We sell science kits to schools and give-aways to companies. We need a small solar powered toy car that pupils build themselves in one lesson and then watch run in the sun.

1. Volume: 200,000 kits a year.
2. It runs on sunlight alone: 1 V and 0.085 W in full sun is all the power there is.
3. In full sun it starts by itself, does at least 0.8 m/s on a smooth level floor and climbs a 5% slope.
4. Built, with everything that sticks out, it fits a gift box of 100 x 80 x 45 mm inside. It weighs at most 30 g.
5. At least 4 mm stays clear under it, for tile joints and cables.
6. A hand may press down with 50 N on the solar panel or on the motor without lasting damage.
7. Pupils of ten and over build it with a small cross-head screwdriver and simple classroom aids. They do no soldering, no gluing from a bottle and no fine adjustment.
8. The way from motor to wheels must be in plain view.
9. It must work with the construction sets that schools own: holes at 5 mm pitch that take ST2.2 tapping screws. Pupils should be able to change the wheelbase.
10. No sharp points or edges (EN 71-1). Steel must not rust in a school cupboard.
11. Cost aim: 1.20 euro for parts and factory work, without packing.

The maker is a general toy firm. It has a press shop, wood and print rooms, moulding machines, wire and tube working, small lathes and packing benches. Its regular suppliers cover castings, rubber, extrusions, plating, cut foam and card, fasteners, and small electrical goods.

**Design reasoning**

**What the brief comes down to**

I plan for a 25 g car on 30 mm wheels. A 5% slope asks 0.025 kg x 9.81 x 0.05 x 15 mm = 0.18 mN m at the axle. I estimate rolling drag at 0.11 mN m, so the drive must give 0.29 mN m. At 0.8 m/s the wheels turn at 509 rpm. The other load is the 50 N hand, which sizes the axles and bends the deck.

**1. Climbing a slope on 0.085 W**

A bought brushed motor of the K30 size, 8 mm across and 6 mm over its flats, gives about 1.4 mN m per ampere and idles on 15 mA. On the panel's 85 mA that makes 70 mA x 1.4 = 0.098 mN m, at about 3,300 rpm.

- Straight on the axle, 0.098 mN m doesn't even cover the rolling drag.
- With 90% passed by one gear stage, the slope needs a ratio of at least 0.29 / (0.098 x 0.9) = 3.3. Even at the motor's full-load speed, a ratio of up to 3300 / 509 = 6.5 still gives 0.8 m/s.
- Two stages of 4.75 would hold even the unloaded motor (6,200 rpm at 1 V) to 0.43 m/s.

I take one stage of 8 to 38 teeth, ratio 4.75. It gives 0.42 mN m at about 700 rpm, which is 1.1 m/s.

The motor is ordered with ferrite magnets. Even the panel's short-circuit current gives only (95 - 15) mA x 1.4 = 0.11 mN m to start the rotor, so it must hardly cog.

**2. Where a 20 mm gear can go**

At module 0.5 the gear is 20 mm across its tips and clears the floor by 5 mm. Set inboard, it would need a slot 14.4 mm long in the underside of the deck, open at the rear edge. So it runs outside the deck's edge, in view from above and through the wheel's windows. The rear axle then sits 1.3 mm toward the gears, which leaves 1.9 mm between the pinion and the near wheel, or 1.6 mm at the end of the axle's play. There is no body, since it would hide the drive and add mass.

**3. A deck that is also a hole board**

The deck is a 60 x 40 x 2.5 mm ABS plate with 68 pilot holes of 1.75 mm. In 1 mm steel the same outline would weigh about 13 g instead of 4 g and take the car to 34 g.

The holes stand at 5 mm pitch, edge rows included. On a 38 mm deck the edge rows would then leave only 0.6 mm of plastic to the edge; 40 mm leaves 1.6 mm. Four windows save material, and their 0.8 mm corner radii keep them from notching the narrow front bar.

**4. Bearings for next to nothing**

Bearing lugs moulded on the deck would need slides in the tool and would fix the wheelbase. Instead, four identical brackets of 0.61 mm DC01 screw under the edge rows, and each axle turns in their punched 2.2 mm holes. Drag there is about 0.25 N x 0.2 x 1 mm = 0.05 mN m. The drive can spare that, and bushes would work against the cost aim.

The axles are 2 mm cold-drawn C45. With the hand on the motor, 10 mm off the car's middle, the near rear wheel carries 27.3 N, 11.4 mm outside the middle of its bracket's sheet. That is 311 N mm on a section modulus of 0.785 mm³, or 400 MPa, against some 560 MPa at yield. A 1.5 mm wire would see about 940 MPa and stay bent.

**5. A mesh that nobody has to set**

The motor lies on the deck and the axle hangs from it, so bracket, plate, strap and can fix the shafts 11.64 mm apart once the car stands on its wheels. I estimate the stack of errors at 0.25 mm either way. The gear's teeth are thinned by 0.24 mm and the roots of both gears lie deep, 1.7 modules on the large one, so the teeth run free down to 11.36 mm and still drive at 12.1 mm. The pinion is 5 mm long against a 1.5 mm gear, so the axle's end play of 0.6 mm doesn't matter.

**6. Hubs that a pupil can push on**

Knurls or flats on the axles would add work to 400,000 wires a year. The wires stay plain, and each bore carries narrow crush ribs between flutes, 0.09 mm tight on the axle. I estimate 65 N to push on a wheel, 45 N for the gear and 25 N for a collar. Wheels are PP, gears acetal and collars HDPE.

Wheels stop on the axle's ends. The far rear wheel stops 0.3 mm short of its collar, so at nominal sizes pressing it home can't clamp the bracket. That gap hangs on the gear's place on the axle, so the kit holds a gauge: an acetal block with a blind hole 2.2 mm wide and 7.4 mm deep, which pushes the gear on until the axle's end meets the hole's floor. It isn't in the model yet. The hard tread is enough: the slope asks 0.29 / 15 = 0.019 N of grip from about 0.12 N on the rear wheels.

**7. Holding a motor that has no lugs**

A strap of 0.46 mm steel crosses the can. Its channel is 0.3 mm shallower than the motor, so two screws draw it down, and slanted shoulders centre the can. I estimate 75 N of clamping. With friction of 0.2 on two faces, the can slips lengthwise at 30 N.

**8. Panel and leads**

The bought panel, 30 x 25 x 3 mm, gives 1 V and 85 mA. Foam tape 1.5 mm thick holds it, which is just the 1.3 mm lead plus the 0.2 mm solder pad. Two leads go straight to the motor, soldered in the factory. Shade is the switch. The leads are long enough to place motor and panel one after the other, so they stand up in a loop at the rear.

**Making 200,000 kits**

- Plate, wheels, collars and the kit's gauge: two-plate moulds. The plate parts at its underside, the wheel at the middle of its tread.
- Gear and pinion: three-plate moulds, with teeth and bore pin in one half so that they run true.
- Brackets and strap: progressive dies, then tumbled and zinc plated.
- Axles: drawn wire, straightened, cut, chamfered, tumbled and nickel plated.
- Tape: cut on a steel-rule die.
- Bought: motor, panel, leads and ten ST2.2 x 4 screws with blunt ends.

**Building the car**

1. Screw the four brackets under the plate, uprights outward.
2. Press the gear on an axle, boss inward, with the gauge, which stops it 7.4 mm from the end. Press a wheel home on that end.
3. Pass the axle through the rear brackets. Press on a collar against a 0.6 mm shim, take the shim out and press on the other wheel.
4. Put a collar on the second axle, 7.1 mm from its end, then a wheel. Pass it through the front brackets and add collar and wheel as before.
5. Stand the motor shaft's tail on a 3 mm peg and press the pinion home.
6. Lay the motor on the plate and slide it along its axis until the teeth engage over the gear's whole width. Fit the strap and its two screws.
7. Stick down the tape, then the panel.

For service, the screws come out and the hubs pull off. The gauge comes with the kit; the shim, the peg and a ruler for the 7.1 mm are the classroom aids.

**Check against the brief**

1. Volume: not shown yet. Moulds, dies and cut wire suit it, but cavities and machine hours for 800,000 wheels and as many brackets a year have to be worked out.
2. Power: to be tested; the panel is specified at 1 V and 0.085 W.
3. Start, speed and slope: to be tested. I work out 1.1 m/s at full load, and 0.42 mN m against 0.29 on the slope.
4. Size: met, about 84 x 72 x 37 mm with the lead loop. Mass: met, about 25 g.
5. Clearance: met, 5 mm under the gear.
6. Hand load: to be tested. The axle reaches 400 MPa with the hand on the middle of the strap, and about 490 MPa if all 50 N bear on the panel's outer front corner. On a 38 mm deck, with 28.4 mm between the bracket feet, I estimate 31 MPa in the plate's front bar and 2.6 mm of sag. The 40 mm deck has 30.4 mm there. Stress grows with that length, to 33 MPa or four fifths of yield, and sag with its cube, to 3.2 mm. The front axle lies 2.5 mm below, so the bar comes to bear on it; the test must cover that too. This stays open: the plate's stress at the pilot holes and under the motor, and the axle's with that contact, have to be worked out. If either passes yield, the plate needs ribs or a thicker front bar.
7. Building: to be tested with pupils, for the time of one lesson and above all the 65 N push on the wheels. If the gear sits more than 0.3 mm too far in on its axle, the far wheel pushes on its collar, which is too fine for a ruler. The gauge's hole, moulded to 0.1 mm, leaves 0.3 - 0.1 = 0.2 mm for the errors of axle, plate, brackets, gear, collar, hub and shim. That stack still has to be added up; if it is larger, the gap must grow. The first front collar has 7.1 - 5.5 = 1.6 mm to spare before a wheel meets it, so a ruler does there.
8. Drive in view: met from above. From the side the near wheel covers part of it, and its windows show the gear.
9. Construction sets: met, with 5 mm pitch right out to the edge rows. A 38 mm deck would force a 4 mm step there, so the deck is 40 mm wide and the axles are 62 mm long. The front brackets move along their row in 5 mm steps.
10. Edges and rust: to be tested. Blunt screw ends stand 0.9 mm above the deck, and the strap's two stand 1 mm below it. The motor's shaft is uncoated, so it must be ordered plated or in stainless steel.
11. Cost: not costed; the gauge's price belongs in the costing too. Plain bearing holes, one bracket, one wheel, one axle and one screw serve it.

Weak spots that stay open:
- Only friction holds the motor lengthwise, and creep in the plate may lower the slip force to 20 N. If a warm test shows slip, the plate needs an end stop.
- Collars can slide on the plain wire at about 25 N. They need wider ribs if handling shifts them.
- At the widest centre distance the contact ratio falls just under 1. The stack must come down to 11.87 - 11.64 = 0.23 mm.
- The screws have only 2.5 mm of plastic to bite in. Their stripping torque has to be measured.

design.py (build123d, millimetres) builds the pieces and their assembly, and ends with product, the parts list, where each made piece names the folder of its shop programs. Its other words: bodies: what moves as one, the first standing still; joins: how the copies of a body hold; joints: a tree, each at 0 in the pose drawn; flexible: thin and springy; couples: gears, screws, belts and cables; rolls: how it runs on the floor; cables: drawn only; order: each copy with the way it comes from, and how far; show: about six seconds of the product at work; along: threaded on before the wire is fixed; yearly: how many are made in a year; spec: the ratings, loads, sizes and flows of such a product; drives: what moves each axis; tolerances: datums, sizes and fits that matter, by piece.

FILE: design.py
"""Solar toy car: a perforated plate on two axles, driven by a solar panel through a small motor and one spur stage."""
from math import acos, atan2, cos, degrees, pi, radians, sin, sqrt, tan

from build123d import *


# Chassis plate
GRID = 5
GRID_COLUMNS, GRID_ROWS = 12, 6
EDGE_ROW_Y = 3.5 * GRID  # the two outer rows, which take the brackets
PLATE_L, PLATE_W, PLATE_T = 60, 40, 2.5
PLATE_CORNER_R, PLATE_EDGE_R = 0.8, 0.4
PLATE_BAND = 0.05  # on its thickness, either way, which lies between the two gears' shafts
PILOT_D = 1.75  # pilot for ST2.2 tapping screws
LONG_WINDOW = (29.5, 8.5)
LONG_WINDOW_AT = (-10, 9.5)
SMALL_WINDOW = (9.5, 5.5)
SMALL_WINDOW_AT = (20, 7.5)
WINDOW_CORNER_R = 0.8  # so that the corners don't notch the front bar
DRAFT = 1

# Axles and what is pressed on them
WHEELBASE = 50
AXLE_D = 2
AXLE_L, AXLE_CHAMFER = 62, 0.3
AXLE_BAND = 0.018  # the wire is drawn to this, either way
PRESS_BORE = 1.91  # over the crush ribs, 0.09 tight on the bare axle
BORE_BAND = 0.033  # the mould holds each pressed bore to this, either way
FLUTE_D, CRUSH_RIB_ROOT_R = 2.3, 0.06  # only the narrow ribs touch the axle; they give, so a hand presses each hub on and none crazes
WHEEL_RIBS, COLLAR_RIBS, GEAR_RIBS = (5, 0.4), (5, 0.4), (3, 0.3)  # (number, width); they go on with about 65, 25 and 45 N
LEAD_IN = 0.3  # at the mouths of pressed bores
END_PLAY = 0.6  # of each axle between its brackets
COLLAR_D, COLLAR_L = 5, 3
HUB_GAP = 0.3  # the far rear wheel is home this far short of its collar, so it can't push the collar on to the bracket

# Axle bracket, under each corner of the plate
BRACKET_T, BRACKET_BEND_R = 0.61, 0.35  # 24 gauge strip
BRACKET_W = 9
BRACKET_TOE = 2.3  # from the screw holes to the foot's free edge
BRACKET_HEEL = PLATE_W / 2 - EDGE_ROW_Y  # from the screw holes to the upright
BRACKET_CORNER_R = 0.8
BRACKET_SHOULDER = 1.2  # where the upright starts to taper
BRACKET_TIP_R = 2.3
BEARING_D = 2.2  # running hole for the axle
BEARING_DROP, SPARE_DROP = 3.5, 6.7  # the two axle holes, below the plate
BEARING_ZONE = 0.14  # the die holds the running hole within this circle, from the foot and its screw holes
SCREW_HOLE_D = 2.3  # close on the screws, which place the brackets and the strap, and so the mesh

# Tapping screw ST2.2, 4 long: thread and blunt end (form F) to ISO 1478, crowned pan head, cross recess for a PH0 driver.
# It forms its thread through the whole plate, 1.1 diameters, and its end stands out of the other side.
SCREW_D, SCREW_L, SCREW_PITCH = 2.2, 4, 0.8
SCREW_END_D, SCREW_END_L = 1.5, 0.8
HEAD_D, HEAD_H, HEAD_CROWN, HEAD_EDGE_R = 3.7, 1.5, 0.5, 0.4
RECESS_D, RECESS_W, RECESS_CORE_D, RECESS_DEPTH = 2.3, 0.5, 1.4, 1.2

# Wheel; z = 0 is the middle of the tread, and the face looks to +z
WHEEL_R, TREAD_W = 15, 8
TREAD_BLOCKS, TREAD_DEPTH, GROOVE_W, GROOVE_FLANK = 80, 0.25, 0.5, 65
INNER_ROW_W = 1.8
OUTER_ROW_R = 14.7  # the outer rows lie under the inner rows' grooves, so the tread has no undercut
RIM_INSIDE_R, RIM_FILLET, SHOULDER_R = 13.5, 1.4, 0.4
WHEEL_WALL = 1.2
FACE_R, FACE_RISE = 11.7, 0.8
BEAD_R, BEAD_RISE, FACE_TAPER = 12.4, 0.3, 0.1
SPOKES, SPOKE_W = 6, 2.2
SPOKE_INNER_R, SPOKE_OUTER_R = 5, 9.9
SPOKE_CORNER_R, SPOKE_DRAFT, SPOKE_EDGE = 0.8, 8, 0.15
DIMPLE_D, DIMPLE_AT = 1.1, 3.8
CAP_GROOVE_R, CAP_GROOVE_W, DECOR_DEPTH = 1.8, 0.7, 0.3
CAP_DISH_DEPTH = 0.15
SIPES, SIPE_AT, SIPE_L, SIPE_W, SIPE_DEPTH, SIPE_SLANT = 40, 13.5, 1.8, 0.4, 0.15, 40
HUB_D, HUB_PROUD, HUB_FILLET = 5, 0.9, 0.3
HUB_BORE_DEPTH = 5.5  # to the seat that the axle's end and chamfer stop on, past the tread's middle
HUB_RELIEF_D, HUB_FLOOR_T = 1.1, 1  # cores the hub into the web, against sink
RIB_T = 0.9
RIB_CURVE = ((2, -0.6), (4, 1.3), (8, 2.2), (11.8, 0.9), (13.7, -2.8))  # (radius, z) of the ribs' free edge
FACE_Z = TREAD_W / 2 + FACE_RISE
WEB_Z = FACE_Z - WHEEL_WALL
HUB_END_Z = -TREAD_W / 2 - HUB_PROUD

# Spur stage, 20 degree involute
MODULE, PRESSURE_ANGLE = 0.5, 20
GEAR_TEETH, PINION_TEETH = 38, 8
PINION_SHIFT = 0.3  # modules; it thickens the roots of so few teeth
# The car's weight seats the axle at the top of its holes, 11.64 from the motor's shaft. The teeth run free down to 11.36, keep a contact ratio
# of 1 up to 11.87 and still drive at 12.1; screw holes, bracket, plate and can together move the centres 0.25 at most, either way.
GEAR_THINNING = 0.24  # the backlash; it leaves a tip land of a quarter module
DEDENDUM = 1.7  # modules
PINION_UNDERCUT = 5  # degrees off each flank at the root, where the gear's tips swing through
ROOT_R = 0.12
GEAR_T = 1.5
GEAR_BOSS_D, GEAR_BOSS_L = 5, 2.5
PINION_L = 5
PINION_BORE = 0.95  # over the crush ribs, 0.05 tight on the motor's shaft
PINION_BORE_DEPTH = 3.5  # blind: the shaft stops on its floor
PINION_FLUTE_D, PINION_RIBS = 1.2, (3, 0.2)  # it goes on with about 25 N, and its hub bears a sixth of yield
PINION_CHAMFER = 0.3  # leads its teeth endwise into the gear's
RATIO = GEAR_TEETH / PINION_TEETH

# Motor, size K30; z = 0 is the can's front, the shaft points to +z, the flats face +y and -y
MOTOR_D, MOTOR_FLATS, CAN_L = 8, 6, 19
CAN_CORNER_R, CAN_FRONT_R = 0.8, 0.4
CAN_BOSS_D, CAN_BOSS_H = 3.4, 0.5
CAN_HOLE_D, CAN_HOLES = 0.8, ((-2.75, 0), (2.75, 0), (-1.7, -1.8))
LANCE_X, LANCE_W, LANCE_DEPTH = 1.6, 0.5, 0.2
LANCES = ((-1.8, 1.2), (-15.3, 3))  # (z, length) of the magnets' stops
KEY_W, KEY_L, STAKE_L = 0.8, 0.9, 0.5  # notches that key the cap, in the flats and in the round sides
CAP_T, CAP_BOSS_D, CAP_BOSS_H = 1, 3.4, 0.6
SHAFT_D, SHAFT_OUT, SHAFT_CHAMFER = 1, 6, 0.1
TAIL_OUT, TAIL_HOLE_D = 0.2, 1.3  # the shaft's tail stands out of the cap and takes the push as the pinion goes on
TERMINAL_X, TERMINAL_W, TERMINAL_OUT, TERMINAL_SOLDER_D = 2.5, 1.2, 1.8, 1.4
CAN_WALL = 0.3
MAGNET_BORE, MAGNET_W, MAGNET_Z = 5.3, 4.6, (-2.2, -13.8)  # ferrite arcs of 120 degrees, so the rotor hardly cogs and the panel can start it
BUSH_D, BUSH_BORE, BUSH_L = 2.6, 1.03, 1.2
WASHER_D, WASHER_T, ROTOR_PLAY = 2, 0.2, 0.1
CORE_D, CORE_HUB_D, CORE_Z = 5, 1.8, (-3, -13)
POLES, POLE_W, SHOE_T, SLOT_W = 3, 0.8, 0.35, 0.5
COIL_W, COIL_R, COIL_OVERHANG, COIL_GAP = 3, (0.9, 2.1), 0.9, 0.4  # 67 turns of 0.11 wire each; in star, each to the segment opposite its pole
COMMUTATOR_D, SEGMENT_T, SEGMENT_GAP, COMMUTATOR_Z = 1.8, 0.15, 0.15, (-15.2, -18.2)
RISER_D, RISER_T = 3.2, 0.6
CAP_PLUG_L, CAP_ROOM_D = 2.6, 4
BRUSH_T, BRUSH_W, BRUSH_Z, BRUSH_TIP = 0.04, 0.7, -17.3, 0.6
BRUSH_PRELOAD = 0.1  # each leaf is drawn free, this far into the commutator, and presses with about 22 mN
TERMINAL_T = 0.2
SHAFT_TAIL_Z = -CAN_L - CAP_T - CAP_BOSS_H - TAIL_OUT

# Motor strap
STRAP_L, STRAP_W, STRAP_T = 25, 10, 0.46  # 26 gauge strip
STRAP_CORNER_R = 2
STRAP_SQUEEZE = 0.3  # its channel is this much shallower than the motor: it clamps with 75 N, and the can slips at 30 N
STRAP_CHANNEL_W = 8.2
STRAP_TOP_BEND, STRAP_TOP_R, STRAP_FACET = 45, 0.8, 0.5  # the two shoulders bear on the can's corners and centre it
STRAP_SIDE_R, STRAP_FOOT_R = 3, 0.4
STRAP_HOLES = ((2 * GRID, GRID / 2), (2 * GRID, -GRID / 2), (1.5 * GRID, 0))  # in each flange

# Solar panel, two cells in series; z = 0 is its back
PANEL_L, PANEL_W = 30, 25
BOARD_T = 1.2
DOME = ((0, 0), (0.6, 0.6), (1.8, 1.25), (3.4, 1.65), (5.5, 1.8))  # (inset, height) of the resin over the board
DOME_CORNER_R = 0.3
CELL_L, CELL_W, CELL_GAP, CELL_T = 25.8, 9.7, 1, 0.3
FINGERS, FINGER_PITCH, FINGER_W = 5, 1.6, 0.15
BUS_W, METAL_T = 1, 0.1
BUS_X = (BUS_W - CELL_L) / 2
RIBBON_LAP = 8  # under a cell
PAD_L, PAD_W, PAD_T, PAD_PITCH = 2.4, 1.5, 0.2, 2.1
PAD_AT = (13, -2.7)
PADS_Y = (PAD_AT[1] + PAD_PITCH / 2, PAD_AT[1] - PAD_PITCH / 2)  # plus, minus
TAB_Y, TRACK_W, SOLDER_D, SOLDER_H = 11.4, 1, 2, 0.5  # where the end ribbons pass through the board to their solder beads and tracks

# Tape pad and leads
TAPE_L, TAPE_W, TAPE_T = 30, 20, 1.5
TAPE_CORNER_R = 0.5
TAPE_Y = (PANEL_W - TAPE_W) / 2  # level with the panel's far edge, so that the plate's side rail shares a hand's load with the middle one
TAPE_NOTCH = (4.5, 5)
LEAD_D = 1.3

# Where things stand
AXLE_Z = WHEEL_R
FRONT_X, REAR_X = -WHEELBASE / 2, WHEELBASE / 2
PLATE_Z = AXLE_Z + BEARING_DROP
DECK_Z = PLATE_Z + PLATE_T
STOP_Y = PLATE_W / 2 + BRACKET_T + END_PLAY / 2  # inner faces of the collars and of the gear's boss
WHEEL_Y = AXLE_L / 2 - HUB_BORE_DEPTH - HUB_END_Z  # from its axle's middle: all four wheels are pressed home, so both tracks are alike
REAR_AXLE_Y = STOP_Y + COLLAR_L + HUB_GAP + HUB_BORE_DEPTH - AXLE_L / 2  # toward the gears, so that the near wheel clears the pinion by 1.9
PINION_GAP = SHAFT_OUT - PINION_BORE_DEPTH  # from the motor's front
MOTOR_X, MOTOR_Y, MOTOR_Z = 3.5 * GRID, -18.3, DECK_Z + MOTOR_FLATS / 2
STRAP_Y = -2 * GRID
PANEL_X, PANEL_Y, PANEL_Z = -11, 2.5, DECK_Z + TAPE_T  # stuck on away from the strap
MESH_ANGLE = degrees(atan2(MOTOR_Z - AXLE_Z, MOTOR_X - REAR_X))
WHEEL_CLOCKING = {"front near": 47, "front far": -19, "rear near": 15, "rear far": -39}

UP = (Align.CENTER, Align.CENTER, Align.MIN)
DOWN = (Align.CENTER, Align.CENTER, Align.MAX)


def polar(radius, angle):
    return radius * cos(radians(angle)), radius * sin(radians(angle))


def plate_windows():
    """Size and middle of the four windows."""
    return [(size, (x, side * y)) for size, (x, y) in ((LONG_WINDOW, LONG_WINDOW_AT), (SMALL_WINDOW, SMALL_WINDOW_AT)) for side in (1, -1)]


def plate_holes():
    """The construction grid, less what falls in a window."""
    columns = [(i - (GRID_COLUMNS - 1) / 2) * GRID for i in range(GRID_COLUMNS)]
    rows = [-EDGE_ROW_Y, *((j - (GRID_ROWS - 1) / 2) * GRID for j in range(GRID_ROWS)), EDGE_ROW_Y]
    return [(x, y) for x in columns for y in rows if not any(abs(x - u) < l / 2 and abs(y - v) < w / 2 for (l, w), (u, v) in plate_windows())]


def plate_slab():
    """The plate without its windows and holes."""
    with BuildPart(mode=Mode.PRIVATE) as slab:
        with BuildSketch():
            RectangleRounded(PLATE_L, PLATE_W, PLATE_CORNER_R)
        extrude(amount=PLATE_T, taper=DRAFT)
        fillet(slab.edges().group_by(Axis.Z)[-1], PLATE_EDGE_R)
    return slab.part


def make_chassis_plate():
    slab = plate_slab()
    with BuildPart() as plate:
        add(slab)
        with BuildSketch():
            for size, at in plate_windows():
                with Locations(at):
                    RectangleRounded(*size, WINDOW_CORNER_R)
        extrude(amount=PLATE_T, taper=DRAFT, mode=Mode.SUBTRACT)
        with Locations(*plate_holes()):
            Cylinder(PILOT_D / 2, PLATE_T, align=UP, mode=Mode.SUBTRACT)
    return plate.part


def bracket_taper():
    """Where the upright's slanted edge meets its round tip: half width, and distance from the plate."""
    across, up = BRACKET_W / 2, BRACKET_SHOULDER - SPARE_DROP
    angle = atan2(up, across) + acos(BRACKET_TIP_R / sqrt(across**2 + up**2))
    return BRACKET_TIP_R * cos(angle), SPARE_DROP + BRACKET_TIP_R * sin(angle)


def make_axle_bracket():
    """The foot's seat is z = 0, with the screw holes on the x axis; the upright stands at +y."""
    back, height = BRACKET_HEEL + BRACKET_T, SPARE_DROP + BRACKET_TIP_R
    tip_x, tip_z = bracket_taper()
    with BuildPart() as bracket:
        with BuildSketch(Plane.YZ) as section:
            Polygon((-BRACKET_TOE, 0), (back, 0), (back, height), (BRACKET_HEEL, height), (BRACKET_HEEL, BRACKET_T), (-BRACKET_TOE, BRACKET_T), align=None)
            fillet(section.vertices().sort_by_distance((BRACKET_HEEL, BRACKET_T, 0))[0], BRACKET_BEND_R)
            fillet(section.vertices().sort_by_distance((back, 0, 0))[0], BRACKET_BEND_R + BRACKET_T)
        extrude(amount=BRACKET_W / 2, both=True)
        with BuildSketch(Plane.XZ):
            with BuildLine():
                Polyline((-tip_x, tip_z), (-BRACKET_W / 2, BRACKET_SHOULDER), (-BRACKET_W / 2, 0), (BRACKET_W / 2, 0), (BRACKET_W / 2, BRACKET_SHOULDER), (tip_x, tip_z))
                ThreePointArc((tip_x, tip_z), (0, height), (-tip_x, tip_z))
            make_face()
            with Locations((0, BEARING_DROP), (0, SPARE_DROP)):
                Circle(BEARING_D / 2, mode=Mode.SUBTRACT)
        extrude(amount=BRACKET_W, both=True, mode=Mode.INTERSECT)
        fillet(bracket.edges().filter_by(Axis.Z).group_by(Axis.Y)[0], BRACKET_CORNER_R)
        with GridLocations(GRID, 0, 2, 1):
            Cylinder(SCREW_HOLE_D / 2, BRACKET_T, align=UP, mode=Mode.SUBTRACT)
    return bracket.part


def strap_runs():
    """The strap's straight lengths from the middle out: half the top, the wall and the flange."""
    a = radians(STRAP_TOP_BEND)
    half_top = STRAP_CHANNEL_W / 2 - STRAP_TOP_R * sin(a) - STRAP_FACET * cos(a) - STRAP_SIDE_R * (1 - sin(a))
    shoulder = STRAP_TOP_R * (1 - cos(a)) + STRAP_FACET * sin(a) + STRAP_SIDE_R * cos(a)
    wall = MOTOR_FLATS - STRAP_SQUEEZE - shoulder - STRAP_FOOT_R - STRAP_T
    return half_top, wall, (STRAP_L - STRAP_CHANNEL_W) / 2 - STRAP_T - STRAP_FOOT_R


def make_motor_strap():
    """A hat section that follows the can; the flanges' seat is z = 0."""
    half_top, wall, flange = strap_runs()
    top = MOTOR_FLATS - STRAP_SQUEEZE
    with BuildPart() as strap:
        with BuildSketch(Plane.XZ):
            with BuildLine():
                for lift in (0, STRAP_T):  # the inner skin, then the outer one
                    run = Line((0, top + lift), (half_top, top + lift))
                    run = JernArc(run @ 1, run % 1, STRAP_TOP_R + lift, -STRAP_TOP_BEND)
                    run = Line(run @ 1, run @ 1 + (run % 1) * STRAP_FACET)
                    run = JernArc(run @ 1, run % 1, STRAP_SIDE_R + lift, STRAP_TOP_BEND - 90)
                    run = Line(run @ 1, run @ 1 + (run % 1) * wall)
                    run = JernArc(run @ 1, run % 1, STRAP_FOOT_R + STRAP_T - lift, 90)
                    Line(run @ 1, run @ 1 + (run % 1) * flange)
                Line((0, top), (0, top + STRAP_T))
                Line((STRAP_L / 2, 0), (STRAP_L / 2, STRAP_T))
            make_face()
            mirror(about=Plane.YZ)
        extrude(amount=STRAP_W / 2, both=True)
        ends = strap.edges().filter_by(Axis.Z).group_by(Axis.X)
        fillet(ends[0] + ends[-1], STRAP_CORNER_R)
        with Locations(*[(side * x, y) for x, y in STRAP_HOLES for side in (1, -1)]):
            Cylinder(SCREW_HOLE_D / 2, STRAP_T, align=UP, mode=Mode.SUBTRACT)
    return strap.part


def make_tapping_screw():
    rim = (HEAD_D / 2, HEAD_H - HEAD_CROWN)
    with BuildPart() as screw:
        with BuildSketch(Plane.XZ) as half:
            with BuildLine():
                Polyline((0, HEAD_H), (0, -SCREW_L), (SCREW_END_D / 2, -SCREW_L), (SCREW_D / 2, SCREW_END_L - SCREW_L), (SCREW_D / 2, 0), (HEAD_D / 2, 0), rim)
                TangentArc((0, HEAD_H), rim, tangent=(1, 0))
            make_face()
            fillet(half.vertices().sort_by_distance((*rim, 0))[0], HEAD_EDGE_R)
        revolve(axis=Axis.Z)
        for plane in (Plane.XZ, Plane.YZ):
            with BuildSketch(plane):
                Polygon((-RECESS_D / 2, HEAD_H), (-RECESS_W, HEAD_H - RECESS_DEPTH), (RECESS_W, HEAD_H - RECESS_DEPTH), (RECESS_D / 2, HEAD_H), align=None)
            extrude(amount=RECESS_W / 2, both=True, mode=Mode.SUBTRACT)
        with Locations((0, 0, HEAD_H)):
            Cone(RECESS_W / 4, RECESS_CORE_D / 2, RECESS_DEPTH, align=DOWN, mode=Mode.SUBTRACT)
    return screw.part


def make_axle():
    with BuildPart() as axle:
        Cylinder(AXLE_D / 2, AXLE_L)
        chamfer(axle.edges().filter_by(GeomType.CIRCLE), AXLE_CHAMFER)
    return axle.part


def bore_edges(part, bore):
    """The round edges of a central bore, from the lowest up."""
    return part.edges().filter_by(GeomType.CIRCLE).filter_by(lambda e: abs(e.radius - bore / 2) < 1e-4).sort_by(Axis.Z)


def bore_flutes(ribs, low, high, flute_d=FLUTE_D):
    """Flutes along a pressed bore, which leave its crush ribs standing."""
    count, width = ribs
    with BuildPart(mode=Mode.PRIVATE) as flutes:
        with BuildSketch(Plane.XY.offset(low)) as sectors:
            Circle(flute_d / 2)
            with PolarLocations(0, count):
                Rectangle(flute_d, width, align=(Align.MIN, Align.CENTER), mode=Mode.SUBTRACT)
            fillet(sectors.vertices().filter_by(lambda v: Vector(v.X, v.Y).length > flute_d / 4), CRUSH_RIB_ROOT_R)
        extrude(amount=high - low)
    return flutes.part


def make_collar():
    flutes = bore_flutes(COLLAR_RIBS, 0, COLLAR_L)
    with BuildPart() as collar:
        with BuildSketch():
            Circle(COLLAR_D / 2)
        extrude(amount=COLLAR_L, taper=DRAFT)
        Hole(PRESS_BORE / 2)
        chamfer(bore_edges(collar, PRESS_BORE), LEAD_IN)
        add(flutes, mode=Mode.SUBTRACT)
    return collar.part


def wheel_rib():
    """One rib along +x, behind a spoke; it thins toward its free edge."""
    (hub_r, _), (rim_r, low) = RIB_CURVE[0], RIB_CURVE[-1]
    thin = RIB_T / 2 - (WEB_Z - low) * tan(radians(DRAFT))
    with BuildPart(mode=Mode.PRIVATE) as rib:
        with BuildSketch(Plane.XZ):
            with BuildLine():
                Spline(*RIB_CURVE)
                Polyline(RIB_CURVE[-1], (rim_r, WEB_Z), (hub_r, WEB_Z), RIB_CURVE[0])
            make_face()
        extrude(amount=RIB_T, both=True)
        with BuildSketch(Plane.YZ):
            Polygon((-thin, low), (thin, low), (RIB_T / 2, WEB_Z), (-RIB_T / 2, WEB_Z), align=None)
        extrude(amount=WHEEL_R, mode=Mode.INTERSECT)
    return rib.part


def tread_grooves():
    """One groove in each of the tread's four rows, each half a pitch from the next; they open away from the tread's middle."""
    half, grooves = TREAD_W / 2, []
    rows = ((-half, -INNER_ROW_W, OUTER_ROW_R), (-INNER_ROW_W, 0, WHEEL_R), (INNER_ROW_W, 0, WHEEL_R), (half, INNER_ROW_W, OUTER_ROW_R))
    for row, (mouth, end, crest) in enumerate(rows):
        length = abs(end - mouth)
        with BuildPart(mode=Mode.PRIVATE) as groove:
            with BuildSketch():
                Trapezoid(GROOVE_W + TREAD_DEPTH, 2 * (TREAD_DEPTH + length * tan(radians(DRAFT))), GROOVE_FLANK, rotation=90)
            extrude(amount=length, taper=DRAFT)
        grooves.append(Rot(0, 0, (row + 1) * 180 / TREAD_BLOCKS) * Pos(crest, 0, mouth) * Rot(180 * (mouth > 0), 0, 0) * groove.part)
    return grooves


def make_wheel():
    half, side_z, slope = TREAD_W / 2, TREAD_W / 2 - WHEEL_WALL, tan(radians(DRAFT))
    outer_w = half - INNER_ROW_W
    inner_edge_r, outer_edge_r = WHEEL_R - INNER_ROW_W * slope, OUTER_ROW_R - outer_w * slope
    rim_top_r = RIM_INSIDE_R - (half + side_z) * slope
    hub_root_r = HUB_D / 2 + (WEB_Z - HUB_END_Z) * slope
    shoulder_z, floor_z = HUB_END_Z + HUB_BORE_DEPTH, FACE_Z - HUB_FLOOR_T
    seat_r = AXLE_D / 2 - AXLE_CHAMFER
    seat_z = shoulder_z + seat_r - PRESS_BORE / 2
    rib, grooves, flutes = wheel_rib(), tread_grooves(), bore_flutes(WHEEL_RIBS, HUB_END_Z, seat_z)
    with BuildPart() as wheel:
        # hub, web, side wall and rim
        with BuildSketch(Plane.XZ) as section:
            Polygon(
                (0, floor_z), (HUB_RELIEF_D / 2 - (floor_z - shoulder_z) * slope, floor_z), (HUB_RELIEF_D / 2, shoulder_z),
                (seat_r, shoulder_z), (PRESS_BORE / 2, seat_z), (PRESS_BORE / 2, HUB_END_Z + LEAD_IN), (PRESS_BORE / 2 + LEAD_IN, HUB_END_Z),
                (HUB_D / 2, HUB_END_Z), (hub_root_r, WEB_Z), (FACE_R - WHEEL_WALL, WEB_Z), (FACE_R - WHEEL_WALL / 4, side_z), (rim_top_r, side_z),
                (RIM_INSIDE_R, -half), (outer_edge_r, -half), (OUTER_ROW_R, -INNER_ROW_W), (inner_edge_r, -INNER_ROW_W), (WHEEL_R, 0),
                (inner_edge_r, INNER_ROW_W), (OUTER_ROW_R, INNER_ROW_W), (outer_edge_r, half), (BEAD_R, half),
                (BEAD_R - BEAD_RISE, half + BEAD_RISE), (FACE_R + FACE_TAPER, half + BEAD_RISE), (FACE_R, FACE_Z), (0, FACE_Z), align=None)
            fillet(section.vertices().sort_by_distance((rim_top_r, side_z, 0))[0], RIM_FILLET)
            fillet(section.vertices().sort_by_distance((hub_root_r, WEB_Z, 0))[0], HUB_FILLET)
            fillet(section.vertices().sort_by_distance((outer_edge_r, half, 0))[0], SHOULDER_R)
        revolve(axis=Axis.Z)
        add(flutes, mode=Mode.SUBTRACT)
        # ribs behind the spokes
        with PolarLocations(0, SPOKES, start_angle=180 / SPOKES):
            add(rib)
        # windows between the spokes
        with BuildSketch(Plane.XY.offset(FACE_Z)) as windows:
            Circle(SPOKE_OUTER_R)
            RegularPolygon(SPOKE_INNER_R, SPOKES, major_radius=False, rotation=180 / SPOKES, mode=Mode.SUBTRACT)
            with PolarLocations(0, SPOKES, start_angle=180 / SPOKES):
                Rectangle(FACE_R, SPOKE_W, align=(Align.MIN, Align.CENTER), mode=Mode.SUBTRACT)
            fillet(windows.vertices(), SPOKE_CORNER_R)
        extrude(amount=-WHEEL_WALL, taper=SPOKE_DRAFT, mode=Mode.SUBTRACT)
        chamfer(wheel.edges().group_by(Axis.Z)[-1], SPOKE_EDGE)
        # wheel nuts and hub cap, sunk in the face
        with BuildSketch(Plane.XY.offset(FACE_Z)):
            Circle(CAP_GROOVE_R + CAP_GROOVE_W / 2)
            Circle(CAP_GROOVE_R - CAP_GROOVE_W / 2, mode=Mode.SUBTRACT)
            with PolarLocations(DIMPLE_AT, SPOKES):
                Circle(DIMPLE_D / 2)
        extrude(amount=-DECOR_DEPTH, mode=Mode.SUBTRACT)
        with Locations((0, 0, FACE_Z)):
            Cone(DIMPLE_D / 2 - CAP_DISH_DEPTH, DIMPLE_D / 2, CAP_DISH_DEPTH, align=DOWN, mode=Mode.SUBTRACT)
        # sipes in the side wall
        with BuildSketch(Plane.XY.offset(half)):
            with PolarLocations(SIPE_AT, SIPES):
                Rectangle(SIPE_L, SIPE_W, rotation=-SIPE_SLANT)
        extrude(amount=-SIPE_DEPTH, mode=Mode.SUBTRACT)
        # tread
        with PolarLocations(0, TREAD_BLOCKS):
            add(grooves, mode=Mode.SUBTRACT)
    return wheel.part


def spur_outline(teeth, shift=0, thinning=0, undercut=0):
    """Involute teeth, the first one on +x."""
    alpha, pitch_r = radians(PRESSURE_ANGLE), MODULE * teeth / 2
    base_r, tip_r, root_r = pitch_r * cos(alpha), pitch_r + MODULE * (1 + shift), pitch_r - MODULE * (DEDENDUM - shift)
    thickness = MODULE * (pi / 2 + 2 * shift * tan(alpha)) - thinning
    start_r = max(base_r, root_r + 2 * ROOT_R)

    def half_angle(radius):
        roll = acos(base_r / radius)
        return degrees(thickness / (2 * pitch_r) + tan(alpha) - alpha - tan(roll) + roll)

    radii = [start_r + (tip_r - start_r) * (k / 4) ** 1.5 for k in range(5)]
    step, foot, tip = 360 / teeth, half_angle(start_r), half_angle(tip_r)
    neck = foot - undercut
    toe = neck + degrees(ROOT_R / root_r)
    with BuildLine(mode=Mode.PRIVATE) as tooth:  # from the foot of one tooth to the foot of the next
        for side in (-1, 1):
            Spline(*[polar(r, side * half_angle(r)) for r in radii])
            flank = Line(polar(start_r, side * foot), polar(root_r + ROOT_R, side * neck))
            TangentArc(flank @ 1, polar(root_r, side * toe), tangent=flank % 1)
        ThreePointArc(polar(tip_r, -tip), polar(tip_r, 0), polar(tip_r, tip))
        ThreePointArc(polar(root_r, toe), polar(root_r, step / 2), polar(root_r, step - toe))
    return Face(Wire([edge.rotate(Axis.Z, k * step) for k in range(teeth) for edge in tooth.edges()]))


def make_axle_gear():
    """The disc stands on z = 0 and the boss hangs under it."""
    teeth, flutes = spur_outline(GEAR_TEETH, thinning=GEAR_THINNING), bore_flutes(GEAR_RIBS, -GEAR_BOSS_L, GEAR_T)
    with BuildPart() as gear:
        extrude(teeth, amount=GEAR_T, dir=(0, 0, 1))
        Cone(GEAR_BOSS_D / 2 - GEAR_BOSS_L * tan(radians(DRAFT)), GEAR_BOSS_D / 2, GEAR_BOSS_L, align=DOWN)
        Hole(PRESS_BORE / 2)
        chamfer(bore_edges(gear, PRESS_BORE), LEAD_IN)
        add(flutes, mode=Mode.SUBTRACT)
    return gear.part


def make_pinion():
    """The bore opens at z = 0, toward the motor."""
    teeth = spur_outline(PINION_TEETH, shift=PINION_SHIFT, undercut=PINION_UNDERCUT)
    flutes = bore_flutes(PINION_RIBS, 0, PINION_BORE_DEPTH, PINION_FLUTE_D)
    tip_r = MODULE * (PINION_TEETH / 2 + 1 + PINION_SHIFT)
    with BuildPart() as pinion:
        extrude(teeth, amount=PINION_L, dir=(0, 0, 1))
        with BuildSketch(Plane.XZ):
            Polygon((tip_r - PINION_CHAMFER, PINION_L), (tip_r + PINION_CHAMFER, PINION_L - 2 * PINION_CHAMFER), (tip_r + PINION_CHAMFER, PINION_L), align=None)
        revolve(axis=Axis.Z, mode=Mode.SUBTRACT)
        Cylinder(PINION_BORE / 2, PINION_BORE_DEPTH, align=UP, mode=Mode.SUBTRACT)
        chamfer(bore_edges(pinion, PINION_BORE)[0], LEAD_IN)
        add(flutes, mode=Mode.SUBTRACT)
    return pinion.part


def make_tape_pad():
    """Foam with adhesive on both sides."""
    with BuildPart() as pad:
        with BuildSketch() as outline:
            Rectangle(TAPE_L, TAPE_W)
            with Locations((TAPE_L / 2, PAD_AT[1] - TAPE_Y)):
                Rectangle(*TAPE_NOTCH, align=(Align.MAX, Align.CENTER), mode=Mode.SUBTRACT)
            fillet(outline.vertices(), TAPE_CORNER_R)
        extrude(amount=TAPE_T)
    return pad.part


# The bought motor, part by part


def can_section(z, inset=0):
    with BuildSketch(Plane.XY.offset(z), mode=Mode.PRIVATE) as section:
        Circle(MOTOR_D / 2 - inset)
        Rectangle(MOTOR_D + 1, MOTOR_FLATS - 2 * inset, mode=Mode.INTERSECT)
        fillet(section.vertices().filter_by(lambda v: abs(v.Y) > 1), CAN_CORNER_R - inset)
    return section.sketch


def cap_keys():
    """The lugs of the end cap, which lie in notches in the can's rim."""
    outside = can_section(-CAN_L)
    with BuildPart(mode=Mode.PRIVATE) as keys:
        with Locations((0, 0, -CAN_L)):
            Box(KEY_W, 2 * MOTOR_D, KEY_L, align=UP)
            Box(2 * MOTOR_D, KEY_W, STAKE_L, align=UP)
        extrude(outside, amount=KEY_L, mode=Mode.INTERSECT)
    return keys.part


def make_motor_can():
    outside, inside, keys = can_section(0), can_section(-CAN_WALL, CAN_WALL), cap_keys()
    with BuildPart() as can:
        extrude(outside, amount=-CAN_L)
        fillet(can.faces().sort_by(Axis.Z)[-1].edges(), CAN_FRONT_R)
        extrude(inside, amount=-CAN_L, mode=Mode.SUBTRACT)
        Cylinder(CAN_BOSS_D / 2, CAN_BOSS_H, align=UP)
        Hole(BUSH_D / 2)
        with Locations(*CAN_HOLES):
            Cylinder(CAN_HOLE_D / 2, CAN_WALL, align=DOWN, mode=Mode.SUBTRACT)
        with BuildSketch(Plane.XZ.offset(MOTOR_FLATS / 2), Plane.XZ.offset(-MOTOR_FLATS / 2)):
            for z, length in LANCES:
                with Locations((LANCE_X, z), (-LANCE_X, z)):
                    SlotOverall(length, LANCE_W, rotation=90)
        extrude(amount=LANCE_DEPTH, both=True, mode=Mode.SUBTRACT)
        add(keys, mode=Mode.SUBTRACT)
    return can.part


def make_motor_magnet():
    inside = can_section(MAGNET_Z[0], CAN_WALL)
    with BuildPart() as magnet:
        extrude(inside, amount=MAGNET_Z[1] - MAGNET_Z[0])
        Box(MOTOR_D, MAGNET_W, 2 * CAN_L, align=(Align.MIN, Align.CENTER, Align.CENTER), mode=Mode.INTERSECT)
        Cylinder(MAGNET_BORE / 2, 2 * CAN_L, mode=Mode.SUBTRACT)
    return magnet.part


def make_motor_bush():
    with BuildPart() as bush:
        Cylinder(BUSH_D / 2, BUSH_L, align=UP)
        Hole(BUSH_BORE / 2)
    return bush.part


def make_motor_brush():
    """A terminal at +x with its lead's bead of solder, and the leaf that presses on the commutator."""
    back, leaf_y = TERMINAL_X + TERMINAL_T / 2, COMMUTATOR_D / 2 - BRUSH_PRELOAD
    with BuildPart() as brush:
        with Locations((TERMINAL_X, 0, BRUSH_Z + BRUSH_W / 2)):
            Box(TERMINAL_T, TERMINAL_W, BRUSH_Z + BRUSH_W / 2 + CAN_L + CAP_T + TERMINAL_OUT, align=DOWN)
        with Locations((TERMINAL_X, 0, -CAN_L - CAP_T - TERMINAL_OUT + TERMINAL_W / 4)):
            Sphere(TERMINAL_SOLDER_D / 2)
        with BuildSketch(Plane.XY.offset(BRUSH_Z)):  # the leaf
            with Locations((back, 0)):
                Rectangle(TERMINAL_T, leaf_y, align=(Align.MAX, Align.MIN))
            with Locations((back, leaf_y)):
                Rectangle(back + BRUSH_TIP, BRUSH_T, align=(Align.MAX, Align.MIN))
        extrude(amount=BRUSH_W / 2, both=True)
    return brush.part


def make_motor_end_cap():
    flange, plug, keys, brush = can_section(-CAN_L), can_section(-CAN_L, CAN_WALL), cap_keys(), make_motor_brush()
    with BuildPart() as cap:
        extrude(flange, amount=-CAP_T)
        extrude(plug, amount=CAP_PLUG_L)
        add(keys)
        with Locations((0, 0, -CAN_L - CAP_T + BUSH_L)):
            Cylinder(CAP_ROOM_D / 2, CAP_PLUG_L, align=UP, mode=Mode.SUBTRACT)
        Hole(BUSH_D / 2, 2 * CAN_L)
        with Locations((0, 0, -CAN_L - CAP_T)):
            Cylinder(CAP_BOSS_D / 2, CAP_BOSS_H, align=DOWN)
            Cylinder(TAIL_HOLE_D / 2, CAP_BOSS_H, align=DOWN, mode=Mode.SUBTRACT)
        with PolarLocations(0, 2):
            add(brush, mode=Mode.SUBTRACT)
    return cap.part


def make_motor_shaft():
    with BuildPart() as shaft:
        with Locations((0, 0, SHAFT_TAIL_Z)):
            Cylinder(SHAFT_D / 2, SHAFT_OUT - SHAFT_TAIL_Z, align=UP)
        chamfer(shaft.edges().filter_by(GeomType.CIRCLE), SHAFT_CHAMFER)
    return shaft.part


def make_motor_core():  # the stack of laminations
    with BuildPart() as core:
        with BuildSketch(Plane.XY.offset(CORE_Z[0])):
            Circle(CORE_D / 2)
            Circle(CORE_D / 2 - SHOE_T, mode=Mode.SUBTRACT)
            with PolarLocations(CORE_D / 2, POLES, start_angle=180 / POLES):
                Rectangle(4 * SHOE_T, SLOT_W, mode=Mode.SUBTRACT)
            with PolarLocations(0, POLES):
                Rectangle((CORE_D - SHOE_T) / 2, POLE_W, align=(Align.MIN, Align.CENTER))
            Circle(CORE_HUB_D / 2)
            Circle(SHAFT_D / 2, mode=Mode.SUBTRACT)
        extrude(amount=CORE_Z[1] - CORE_Z[0])
    return core.part


def make_motor_coil():  # wound round the pole on +x
    length = CORE_Z[0] - CORE_Z[1]
    with BuildPart() as coil:
        with BuildSketch(Plane.YZ.offset(COIL_R[0])):
            with Locations((0, sum(CORE_Z) / 2)):
                RectangleRounded(COIL_W, length + 2 * COIL_OVERHANG, COIL_OVERHANG)
                Rectangle(POLE_W, length, mode=Mode.SUBTRACT)
        extrude(amount=COIL_R[1] - COIL_R[0])
        with BuildSketch():  # under the shoe, and clear of the next coil
            Circle(COIL_R[1])
            with PolarLocations(0, POLES, start_angle=180 / POLES):
                Rectangle(CORE_D, COIL_GAP, align=(Align.MIN, Align.CENTER), mode=Mode.SUBTRACT)
        extrude(amount=-CAN_L, mode=Mode.INTERSECT)
    return coil.part


def make_motor_commutator_hub():
    with BuildPart() as hub:
        with Locations((0, 0, COMMUTATOR_Z[1])):
            Cylinder(COMMUTATOR_D / 2 - SEGMENT_T, CORE_Z[1] - COMMUTATOR_Z[1], align=UP)
        with Locations((0, 0, COMMUTATOR_Z[0])):
            Cylinder(RISER_D / 2, RISER_T, align=UP)
        Hole(SHAFT_D / 2, 2 * CAN_L)
    return hub.part


def make_motor_commutator():  # three copper segments
    with BuildPart() as segments:
        with BuildSketch(Plane.XY.offset(COMMUTATOR_Z[0])):
            Circle(COMMUTATOR_D / 2)
            Circle(COMMUTATOR_D / 2 - SEGMENT_T, mode=Mode.SUBTRACT)
            with PolarLocations(0, POLES):
                Rectangle(COMMUTATOR_D, SEGMENT_GAP, align=(Align.MIN, Align.CENTER), mode=Mode.SUBTRACT)
        extrude(amount=COMMUTATOR_Z[1] - COMMUTATOR_Z[0])
    return segments.part


def make_motor_thrust_washer():
    with BuildPart() as washer:
        Cylinder(WASHER_D / 2, WASHER_T, align=UP)
        Hole(SHAFT_D / 2)
    return washer.part


# The bought solar panel, part by part


def make_panel_solder_pads():
    """For each pole: a tab from its ribbon through the board, a solder bead at the corner, and a track to the lead's pad."""
    with BuildPart() as pads:
        for side, pad_y in zip((1, -1), PADS_Y):
            with Locations((BUS_X, side * TAB_Y)):
                Box(BUS_W, 2 * METAL_T, BOARD_T - METAL_T, align=UP)
                Cone(SOLDER_D / 4, SOLDER_D / 2, SOLDER_H, align=DOWN)
                Box(PAD_AT[0] + PAD_L / 2 - BUS_X, TRACK_W, METAL_T, align=(Align.MIN, Align.CENTER, Align.MIN))
            with Locations((PAD_AT[0], (pad_y + side * TAB_Y) / 2)):
                Box(PAD_L, abs(side * TAB_Y - pad_y), METAL_T, align=UP)
            with Locations((PAD_AT[0], pad_y)):
                Box(PAD_L, PAD_W, PAD_T, align=DOWN)
    return pads.part


def make_panel_conductors():
    """Three ribbons at the front end put the cells in series, and fingers gather the current of each face."""
    under, over = BOARD_T - METAL_T, BOARD_T + CELL_T
    inner, outer, end, step = CELL_GAP / 2, CELL_GAP / 2 + CELL_W, TAB_Y + 2 * METAL_T, CELL_GAP / 2 - METAL_T
    ribbons = (
        ((end, under), (outer - RIBBON_LAP, under)),  # from the plus tab to the far cell's back
        ((outer, over), (step, over), (-step, under), (-inner - RIBBON_LAP, under)),  # from the far cell's face to the near cell's back
        ((-inner, over), (-outer - METAL_T, over), (-outer - METAL_T - 2 * step, under), (-end, under)),  # from the near cell's face to the minus tab
    )
    with BuildPart() as conductors:
        with BuildSketch(Plane.YZ.offset(BUS_X)):
            for run in ribbons:
                Polygon(*reversed(run), *[(y, z + METAL_T) for y, z in run], align=None)
        extrude(amount=BUS_W / 2, both=True)
        with BuildSketch(Plane.XY.offset(over)):
            with GridLocations(0, CELL_W + CELL_GAP, 1, 2), GridLocations(0, FINGER_PITCH, 1, FINGERS):
                Rectangle(CELL_L - BUS_W, FINGER_W)
        extrude(amount=METAL_T)
    return conductors.part


def make_panel_board():
    bedded = [make_panel_solder_pads(), make_panel_conductors()]
    with BuildPart() as board:
        Box(PANEL_L, PANEL_W, BOARD_T, align=UP)
        add(bedded, mode=Mode.SUBTRACT)
    return board.part


def make_panel_cells():
    """They lie on the board; the face of each is its minus pole, the back its plus."""
    with BuildPart() as cells:
        with BuildSketch(Plane.XY.offset(BOARD_T)):
            with GridLocations(0, CELL_W + CELL_GAP, 1, 2):
                Rectangle(CELL_L, CELL_W)
        extrude(amount=CELL_T)
    return cells.part


def make_panel_resin():
    """A poured dome of clear epoxy, 1.5 thick over the middle of the cells."""
    potted = [make_panel_cells(), make_panel_conductors()]
    with BuildPart() as resin:
        for inset, height in DOME:
            with BuildSketch(Plane.XY.offset(BOARD_T + height)):
                RectangleRounded(PANEL_L - 2 * inset, PANEL_W - 2 * inset, DOME_CORNER_R + inset)
        loft()
        for part in potted:
            add(part, mode=Mode.SUBTRACT)
    return resin.part


def across(x, y, z, side, turn=0):
    """A place on an axis across the car, with the piece's +z toward that side (-1 is the gears' side)."""
    return Pos(x, y, z) * Rot(-90 * side, 0, 0) * Rot(0, 0, turn)

BRACKET_PLACES = [Pos(x, side * EDGE_ROW_Y, PLATE_Z) * Rot(0, 0, 90 - 90 * side) * Rot(0, 180, 0) for x in (FRONT_X, REAR_X) for side in (-1, 1)]
STRAP_PLACE = Pos(MOTOR_X, STRAP_Y, DECK_Z)
MOTOR_PLACE = across(MOTOR_X, MOTOR_Y, MOTOR_Z, -1)
PANEL_PLACE = Pos(PANEL_X, PANEL_Y, PANEL_Z)
BUSH_Z = (CAN_BOSS_H - BUSH_L, -CAN_L - CAP_T)
WASHER_Z = (BUSH_Z[0] - ROTOR_PLAY - WASHER_T, COMMUTATOR_Z[1] - WASHER_T)

if __name__ == "__main__":
    bracket, screw, axle, wheel, collar = make_axle_bracket(), make_tapping_screw(), make_axle(), make_wheel(), make_collar()
    magnet, bush, brush, coil, washer = make_motor_magnet(), make_motor_bush(), make_motor_brush(), make_motor_coil(), make_motor_thrust_washer()
    assembly = Compound(children=[
        Pos(0, 0, PLATE_Z) * make_chassis_plate(),  # Chassis plate-1
        *[place * bracket for place in BRACKET_PLACES],  # Axle bracket
        *[place * Pos(side * GRID / 2, 0, BRACKET_T) * screw for place in BRACKET_PLACES for side in (1, -1)],  # Tapping screw
        STRAP_PLACE * make_motor_strap(),  # Motor strap-1
        *[STRAP_PLACE * Rot(0, 0, turn) * Pos(*STRAP_HOLES[1], STRAP_T) * screw for turn in (0, 180)],  # Tapping screw
        across(FRONT_X, 0, AXLE_Z, -1) * axle,  # Axle-1
        across(REAR_X, REAR_AXLE_Y, AXLE_Z, -1) * axle,  # Axle-2
        across(FRONT_X, -WHEEL_Y, AXLE_Z, -1, WHEEL_CLOCKING["front near"]) * wheel,  # Wheel-1
        across(FRONT_X, WHEEL_Y, AXLE_Z, 1, WHEEL_CLOCKING["front far"]) * wheel,  # Wheel-2
        across(REAR_X, REAR_AXLE_Y - WHEEL_Y, AXLE_Z, -1, WHEEL_CLOCKING["rear near"]) * wheel,  # Wheel-3
        across(REAR_X, REAR_AXLE_Y + WHEEL_Y, AXLE_Z, 1, WHEEL_CLOCKING["rear far"]) * wheel,  # Wheel-4
        *[across(x, side * STOP_Y, AXLE_Z, side) * collar for x, side in ((FRONT_X, -1), (FRONT_X, 1), (REAR_X, 1))],  # Collar
        across(REAR_X, -STOP_Y - GEAR_BOSS_L, AXLE_Z, -1, MESH_ANGLE) * make_axle_gear(),  # Axle gear-1
        MOTOR_PLACE * Pos(0, 0, PINION_GAP) * Rot(0, 0, MESH_ANGLE + 180 / PINION_TEETH) * make_pinion(),  # Pinion-1
        MOTOR_PLACE * make_motor_can(),  # Motor can-1
        MOTOR_PLACE * make_motor_end_cap(),  # Motor end cap-1
        *[MOTOR_PLACE * Rot(0, 0, turn) * magnet for turn in (0, 180)],  # Motor magnet
        *[MOTOR_PLACE * Pos(0, 0, z) * bush for z in BUSH_Z],  # Motor bush
        *[MOTOR_PLACE * Rot(0, 0, turn) * brush for turn in (0, 180)],  # Motor brush terminal
        MOTOR_PLACE * make_motor_shaft(),  # Motor shaft-1
        MOTOR_PLACE * make_motor_core(),  # Motor rotor core-1
        *[MOTOR_PLACE * Rot(0, 0, k * 360 / POLES) * coil for k in range(POLES)],  # Motor coil
        MOTOR_PLACE * make_motor_commutator_hub(),  # Motor commutator hub-1
        MOTOR_PLACE * make_motor_commutator(),  # Motor commutator-1
        *[MOTOR_PLACE * Pos(0, 0, z) * washer for z in WASHER_Z],  # Motor thrust washer
        Pos(PANEL_X, PANEL_Y + TAPE_Y, DECK_Z) * make_tape_pad(),  # Tape pad-1
        PANEL_PLACE * make_panel_board(),  # Solar panel board-1
        PANEL_PLACE * make_panel_cells(),  # Solar panel cells-1
        PANEL_PLACE * make_panel_conductors(),  # Solar panel conductors-1
        PANEL_PLACE * make_panel_resin(),  # Solar panel resin-1
        PANEL_PLACE * make_panel_solder_pads(),  # Solar panel solder pads-1
    ])


def copies(name, *numbers):
    return [f"{name}-{n}" for n in numbers]


def lead(pad_y, loop, terminal_x):
    """A lead from its pad under the panel, through its loop, to its terminal on the motor."""
    pad = (PANEL_X + PAD_AT[0], PANEL_Y + pad_y, PANEL_Z - PAD_T - LEAD_D / 2)
    terminal = (terminal_x, MOTOR_Y + CAN_L + CAP_T + TERMINAL_OUT, MOTOR_Z + TERMINAL_W / 4)
    points = [pad, *loop, terminal]
    runs = [(Vector(b) - Vector(a)).normalized() for a, b in zip(points, points[1:])]
    ways = [Vector(1, 0, 0), *((before + after).normalized() for before, after in zip(runs, runs[1:])), runs[-1]]
    return {"d": LEAD_D, "finish": "#23359c plastic", "through": [["chassis", list(point), list(way)] for point, way in zip(points, ways)]}


def pressed_bore(face_z, z, bore):
    """The band of a pressed bore, measured over its ribs, with the hub's end face as datum."""
    return {"datums": [[bore, 0, face_z]], "features": [{"at": [bore / 2, 0, z], "size": [-BORE_BAND, BORE_BAND]}]}


OUTER_LOOP = ((8.5, 3.2, 22.6), (13.1, 7.5, 25.2), (22, 15, 32.4), (31.4, 19.6, 36), (40.3, 19.1, 33.5), (43, 12.6, 28.5), (36.2, 5.8, 25.5), (25, 3.5, 24.6))
INNER_LOOP = ((8, 1, 21.9), (12.5, 6, 22.7), (21, 15.6, 29.4), (31, 20.2, 34), (38.2, 18.4, 32), (37.6, 10.8, 27), (27, 7, 25.3), (20, 5, 24.9))

# The ratings of motor and panel are estimates for units of these sizes
MOTOR = "brushed DC solar motor K30, 8 x 6 x 20, 1 V, 6200 rpm, ferrite Y30 magnets"
PANEL = "small solar panel 1 V 85 mA 0.085 W, 30 x 25 x 3, epoxy"
RATED_TORQUE, STALL_TORQUE = 0.00042, 0.00048  # N m at the rear axle, in full sun
HAND_FORCE = 50  # N, pressing down on the car
STATOR = ["Motor can-1", "Motor end cap-1", *copies("Motor magnet", 1, 2), *copies("Motor bush", 1, 2), *copies("Motor brush terminal", 1, 2)]
ROTOR = ["Motor shaft-1", "Motor rotor core-1", *copies("Motor coil", 1, 2, 3), "Motor commutator hub-1", "Motor commutator-1", *copies("Motor thrust washer", 1, 2)]
PANEL_PARTS = ["Solar panel board-1", "Solar panel cells-1", "Solar panel conductors-1", "Solar panel resin-1", "Solar panel solder pads-1"]
FRONT_PRESSED = ["Wheel-1", "Wheel-2", "Collar-1", "Collar-2"]
REAR_PRESSED = ["Wheel-3", "Wheel-4", "Collar-3", "Axle gear-1"]
NEAR, FAR, ABOVE, BELOW = [0, -1, 0], [0, 1, 0], [0, 0, 1], [0, 0, -1]

product = {
    "name": "Solar toy car",
    "yearly": 200000,
    "pieces": {
        "Chassis plate": {"folder": "chassis_plate", "material": "ABS", "finish": "#fbe31c plastic"},
        "Axle bracket": {"folder": "axle_bracket", "material": "steel DC01", "finish": "zinc steel"},
        "Motor strap": {"folder": "motor_strap", "material": "steel DC01", "finish": "zinc steel", "flexible": True},  # soft strip: its flanges bend and take a set as the screws draw it on to the can
        "Axle": {"folder": "axle", "material": "steel C45", "finish": "nickel"},  # cold-drawn wire
        "Wheel": {"folder": "wheel", "material": "PP", "finish": "#2c343c plastic"},
        "Axle gear": {"folder": "axle_gear", "material": "acetal (POM)", "finish": "white plastic"},
        "Pinion": {"folder": "pinion", "material": "acetal (POM)", "finish": "white plastic"},
        "Collar": {"folder": "collar", "material": "HDPE", "finish": "#f08228 plastic"},
        "Tape pad": {"folder": "tape_pad", "material": "foam", "finish": "white foam"},
        "Tapping screw": {"bought": "pan head tapping screw ST2.2 x 4, cross recess PH0, blunt end", "material": "steel", "finish": "zinc steel", "grams": 0.17,
                          "threads": [{"male": True, "d": SCREW_D, "pitch": -SCREW_PITCH, "from": [0, 0, 0], "to": [0, 0, -SCREW_L]}]},
        "Motor can": {"bought": MOTOR, "material": "steel", "finish": "zinc steel", "grams": 1.1},
        "Motor end cap": {"bought": MOTOR, "material": "PA6", "finish": "black plastic", "grams": 0.1},
        "Motor magnet": {"bought": MOTOR, "material": "ferrite", "finish": "dark grey", "grams": 0.3},
        "Motor bush": {"bought": MOTOR, "material": "sintered bronze", "finish": "bronze", "grams": 0.04},
        "Motor brush terminal": {"bought": MOTOR, "material": "phosphor bronze", "finish": "tinned", "grams": 0.01},
        "Motor shaft": {"bought": MOTOR, "material": "steel", "finish": "steel", "grams": 0.17},
        "Motor rotor core": {"bought": MOTOR, "material": "electrical steel", "finish": "blackened steel", "grams": 0.72},
        "Motor coil": {"bought": MOTOR, "material": "copper", "finish": "copper", "grams": 0.14},
        "Motor commutator hub": {"bought": MOTOR, "material": "PA6", "finish": "white plastic", "grams": 0.01},
        "Motor commutator": {"bought": MOTOR, "material": "copper", "finish": "copper", "grams": 0.02},
        "Motor thrust washer": {"bought": MOTOR, "material": "PA6", "finish": "white plastic", "grams": 0.001},
        "Solar panel board": {"bought": PANEL, "material": "fibreglass and epoxy", "finish": "#08090b plastic", "grams": 1.6},
        "Solar panel cells": {"bought": PANEL, "material": "silicon", "finish": "#0b1c44 plastic", "grams": 0.35},
        "Solar panel conductors": {"bought": PANEL, "material": "tinned copper", "finish": "tinned", "grams": 0.05},
        "Solar panel resin": {"bought": PANEL, "material": "epoxy", "finish": "clear", "grams": 1},
        "Solar panel solder pads": {"bought": PANEL, "material": "tinned copper", "finish": "tinned", "grams": 0.07},
    },
    "bodies": {
        "chassis": ["Chassis plate-1"],
        "front axle": ["Axle-1", *FRONT_PRESSED],
        "rear axle": ["Axle-2", *REAR_PRESSED],
        "rotor": [*ROTOR, "Pinion-1"],
    },
    "joins": [
        *[[copy, "Axle-1", "press"] for copy in FRONT_PRESSED],
        *[[copy, "Axle-2", "press"] for copy in REAR_PRESSED],
        ["Pinion-1", "Motor shaft-1", "press"],
        ["Tape pad-1", "Chassis plate-1", "glue"],  # the tape's own adhesive
        ["Solar panel board-1", "Tape pad-1", "glue"],  # the tape's own adhesive
        ["Solar panel resin-1", "Solar panel board-1", "glue"],  # poured on and cured
        ["Solar panel cells-1", "Solar panel board-1", "glue"],
        ["Solar panel conductors-1", "Solar panel cells-1", "solder"],  # only the ribbons: the fingers are printed and fired
    ],
    "tolerances": {
        "Wheel": pressed_bore(HUB_END_Z, HUB_END_Z + HUB_BORE_DEPTH / 2, PRESS_BORE),
        "Collar": pressed_bore(0, COLLAR_L / 2, PRESS_BORE),
        "Axle gear": pressed_bore(-GEAR_BOSS_L, 0, PRESS_BORE),
        "Pinion": pressed_bore(0, PINION_BORE_DEPTH / 2, PINION_BORE),
        "Axle bracket": {"datums": [[0, 0, 0], [GRID / 2, 0, BRACKET_T / 2], [-GRID / 2, 0, BRACKET_T / 2]],
                         "features": [{"at": [0, BRACKET_HEEL + BRACKET_T / 2, BEARING_DROP], "position": BEARING_ZONE}]},
        "Chassis plate": {"datums": [[0, 0, 0]], "features": [{"at": [0, 0, PLATE_T], "place": PLATE_BAND}]},
        "Axle": {"datums": [[0, 0, -AXLE_L / 2]], "features": [{"at": [AXLE_D / 2, 0, 0], "size": [-AXLE_BAND, AXLE_BAND]}]},
    },
    "joints": [  # a positive turn drives the car forward, panel first
        {"name": "rear axle", "type": "hinge", "on": "chassis", "moves": "rear axle", "at": [REAR_X, 0, AXLE_Z], "axis": NEAR},
        {"name": "front axle", "type": "hinge", "on": "chassis", "moves": "front axle", "at": [FRONT_X, 0, AXLE_Z], "axis": NEAR},
        {"name": "rotor", "type": "hinge", "on": "chassis", "moves": "rotor", "at": [MOTOR_X, MOTOR_Y, MOTOR_Z], "axis": NEAR},
    ],
    "couples": [{"follows": "rotor", "drive": "rear axle", "ratio": -RATIO, "between": ["Pinion-1", "Axle gear-1"]}],
    # Motor: 6 ohm, 1.4 mN m/A, 15 mA idle. On the panel's 85 mA it gives 0.098 mN m at 3300 rpm; the stage passes 90% of 4.75 times that.
    # The speed is that at the rated torque; with the wheels in the air it is nearly twice as high.
    "drives": [{"joint": "rear axle", "by": ["Motor can-1", "Motor shaft-1"], "rated": RATED_TORQUE, "peak": STALL_TORQUE, "speed": 4200, "brake": False}],
    "rolls": {"along": [-1, 0, 0], "wheels": [["front axle", "Wheel-1"], ["front axle", "Wheel-2"], ["rear axle", "Wheel-3"], ["rear axle", "Wheel-4"]], "driven_by": "rear axle"},
    # One rail: the solar panel, 1 V and 85 mA in full sun (1.2 V open, 95 mA shorted, which the leads and the stalled motor bear).
    # One load: the motor, wired straight to it. The outer lead joins the plus pad to one brush, the inner lead the other brush to the minus pad.
    # The leads are soldered at both ends, without plugs or clips. The car has no driver, switch, sensor or stop button: shade stops it.
    "cables": [lead(PADS_Y[0], OUTER_LOOP, MOTOR_X + TERMINAL_X), lead(PADS_Y[1], INNER_LOOP, MOTOR_X - TERMINAL_X)],
    "order": [
        {"put": ["Chassis plate-1"]},
        {"put": copies("Axle bracket", 1, 2, 3, 4), "from": BELOW, "travel": 12},
        {"put": copies("Tapping screw", *range(1, 9)), "from": BELOW, "travel": 14},
        # Each wheel and the pinion are pressed home. Gear and collars slide on plain wire, as in all such kits: the kit's gauge pushes the gear to 7.4 from the axle's end,
        # a ruler sets the first front collar at 7.1, and the two far collars go up to a shim of the end play's thickness.
        {"group": "driven axle", "steps": [{"put": ["Axle-2"]}, {"put": ["Axle gear-1"], "from": NEAR, "travel": 16}, {"put": ["Wheel-3"], "from": NEAR, "travel": 12}]},
        {"put": ["@driven axle"], "from": NEAR, "travel": 55},
        {"put": ["Collar-3"], "from": FAR, "travel": 14},
        {"put": ["Wheel-4"], "from": FAR, "travel": 12},
        {"group": "idle axle", "steps": [{"put": ["Axle-1"]}, {"put": ["Collar-1"], "from": NEAR, "travel": 14}, {"put": ["Wheel-1"], "from": NEAR, "travel": 12}]},
        {"put": ["@idle axle"], "from": NEAR, "travel": 70},
        {"put": ["Collar-2"], "from": FAR, "travel": 14},
        {"put": ["Wheel-2"], "from": FAR, "travel": 12},
        {"group": "motor", "steps": [{"put": [*STATOR, *ROTOR]}, {"put": ["Pinion-1"], "from": NEAR, "travel": 8}]},
        {"put": ["@motor"], "path": [[0, 6, 0], [0, 0, 15]]},  # the panel already hangs on it by the leads
        {"put": ["Motor strap-1"], "from": ABOVE, "travel": 12},
        {"put": copies("Tapping screw", 9, 10), "from": ABOVE, "travel": 14},  # the strap centres the motor, and the teeth mesh wherever it lies in the play of these holes
        {"put": ["Tape pad-1"], "from": ABOVE, "travel": 12},
        {"put": PANEL_PARTS, "from": ABOVE, "travel": 12},
    ],
    "show": [{"move": {"rear axle": 120}, "seconds": 2}, {"move": {"rear axle": 720}, "seconds": 4, "steady": True}],
    # Loads: the stalled motor, and a hand that presses on the panel or on the motor.
    "spec": {"size": [80, 72, 30], "grams": 25, "volts": 1, "watts": 0.085,
             "loads": [{"joint": "rear axle", "newton_metres": STALL_TORQUE}, {"on": "Solar panel resin-1", "newtons": HAND_FORCE, "way": BELOW},
                       {"on": "Motor strap-1", "newtons": HAND_FORCE, "way": BELOW}]},
}
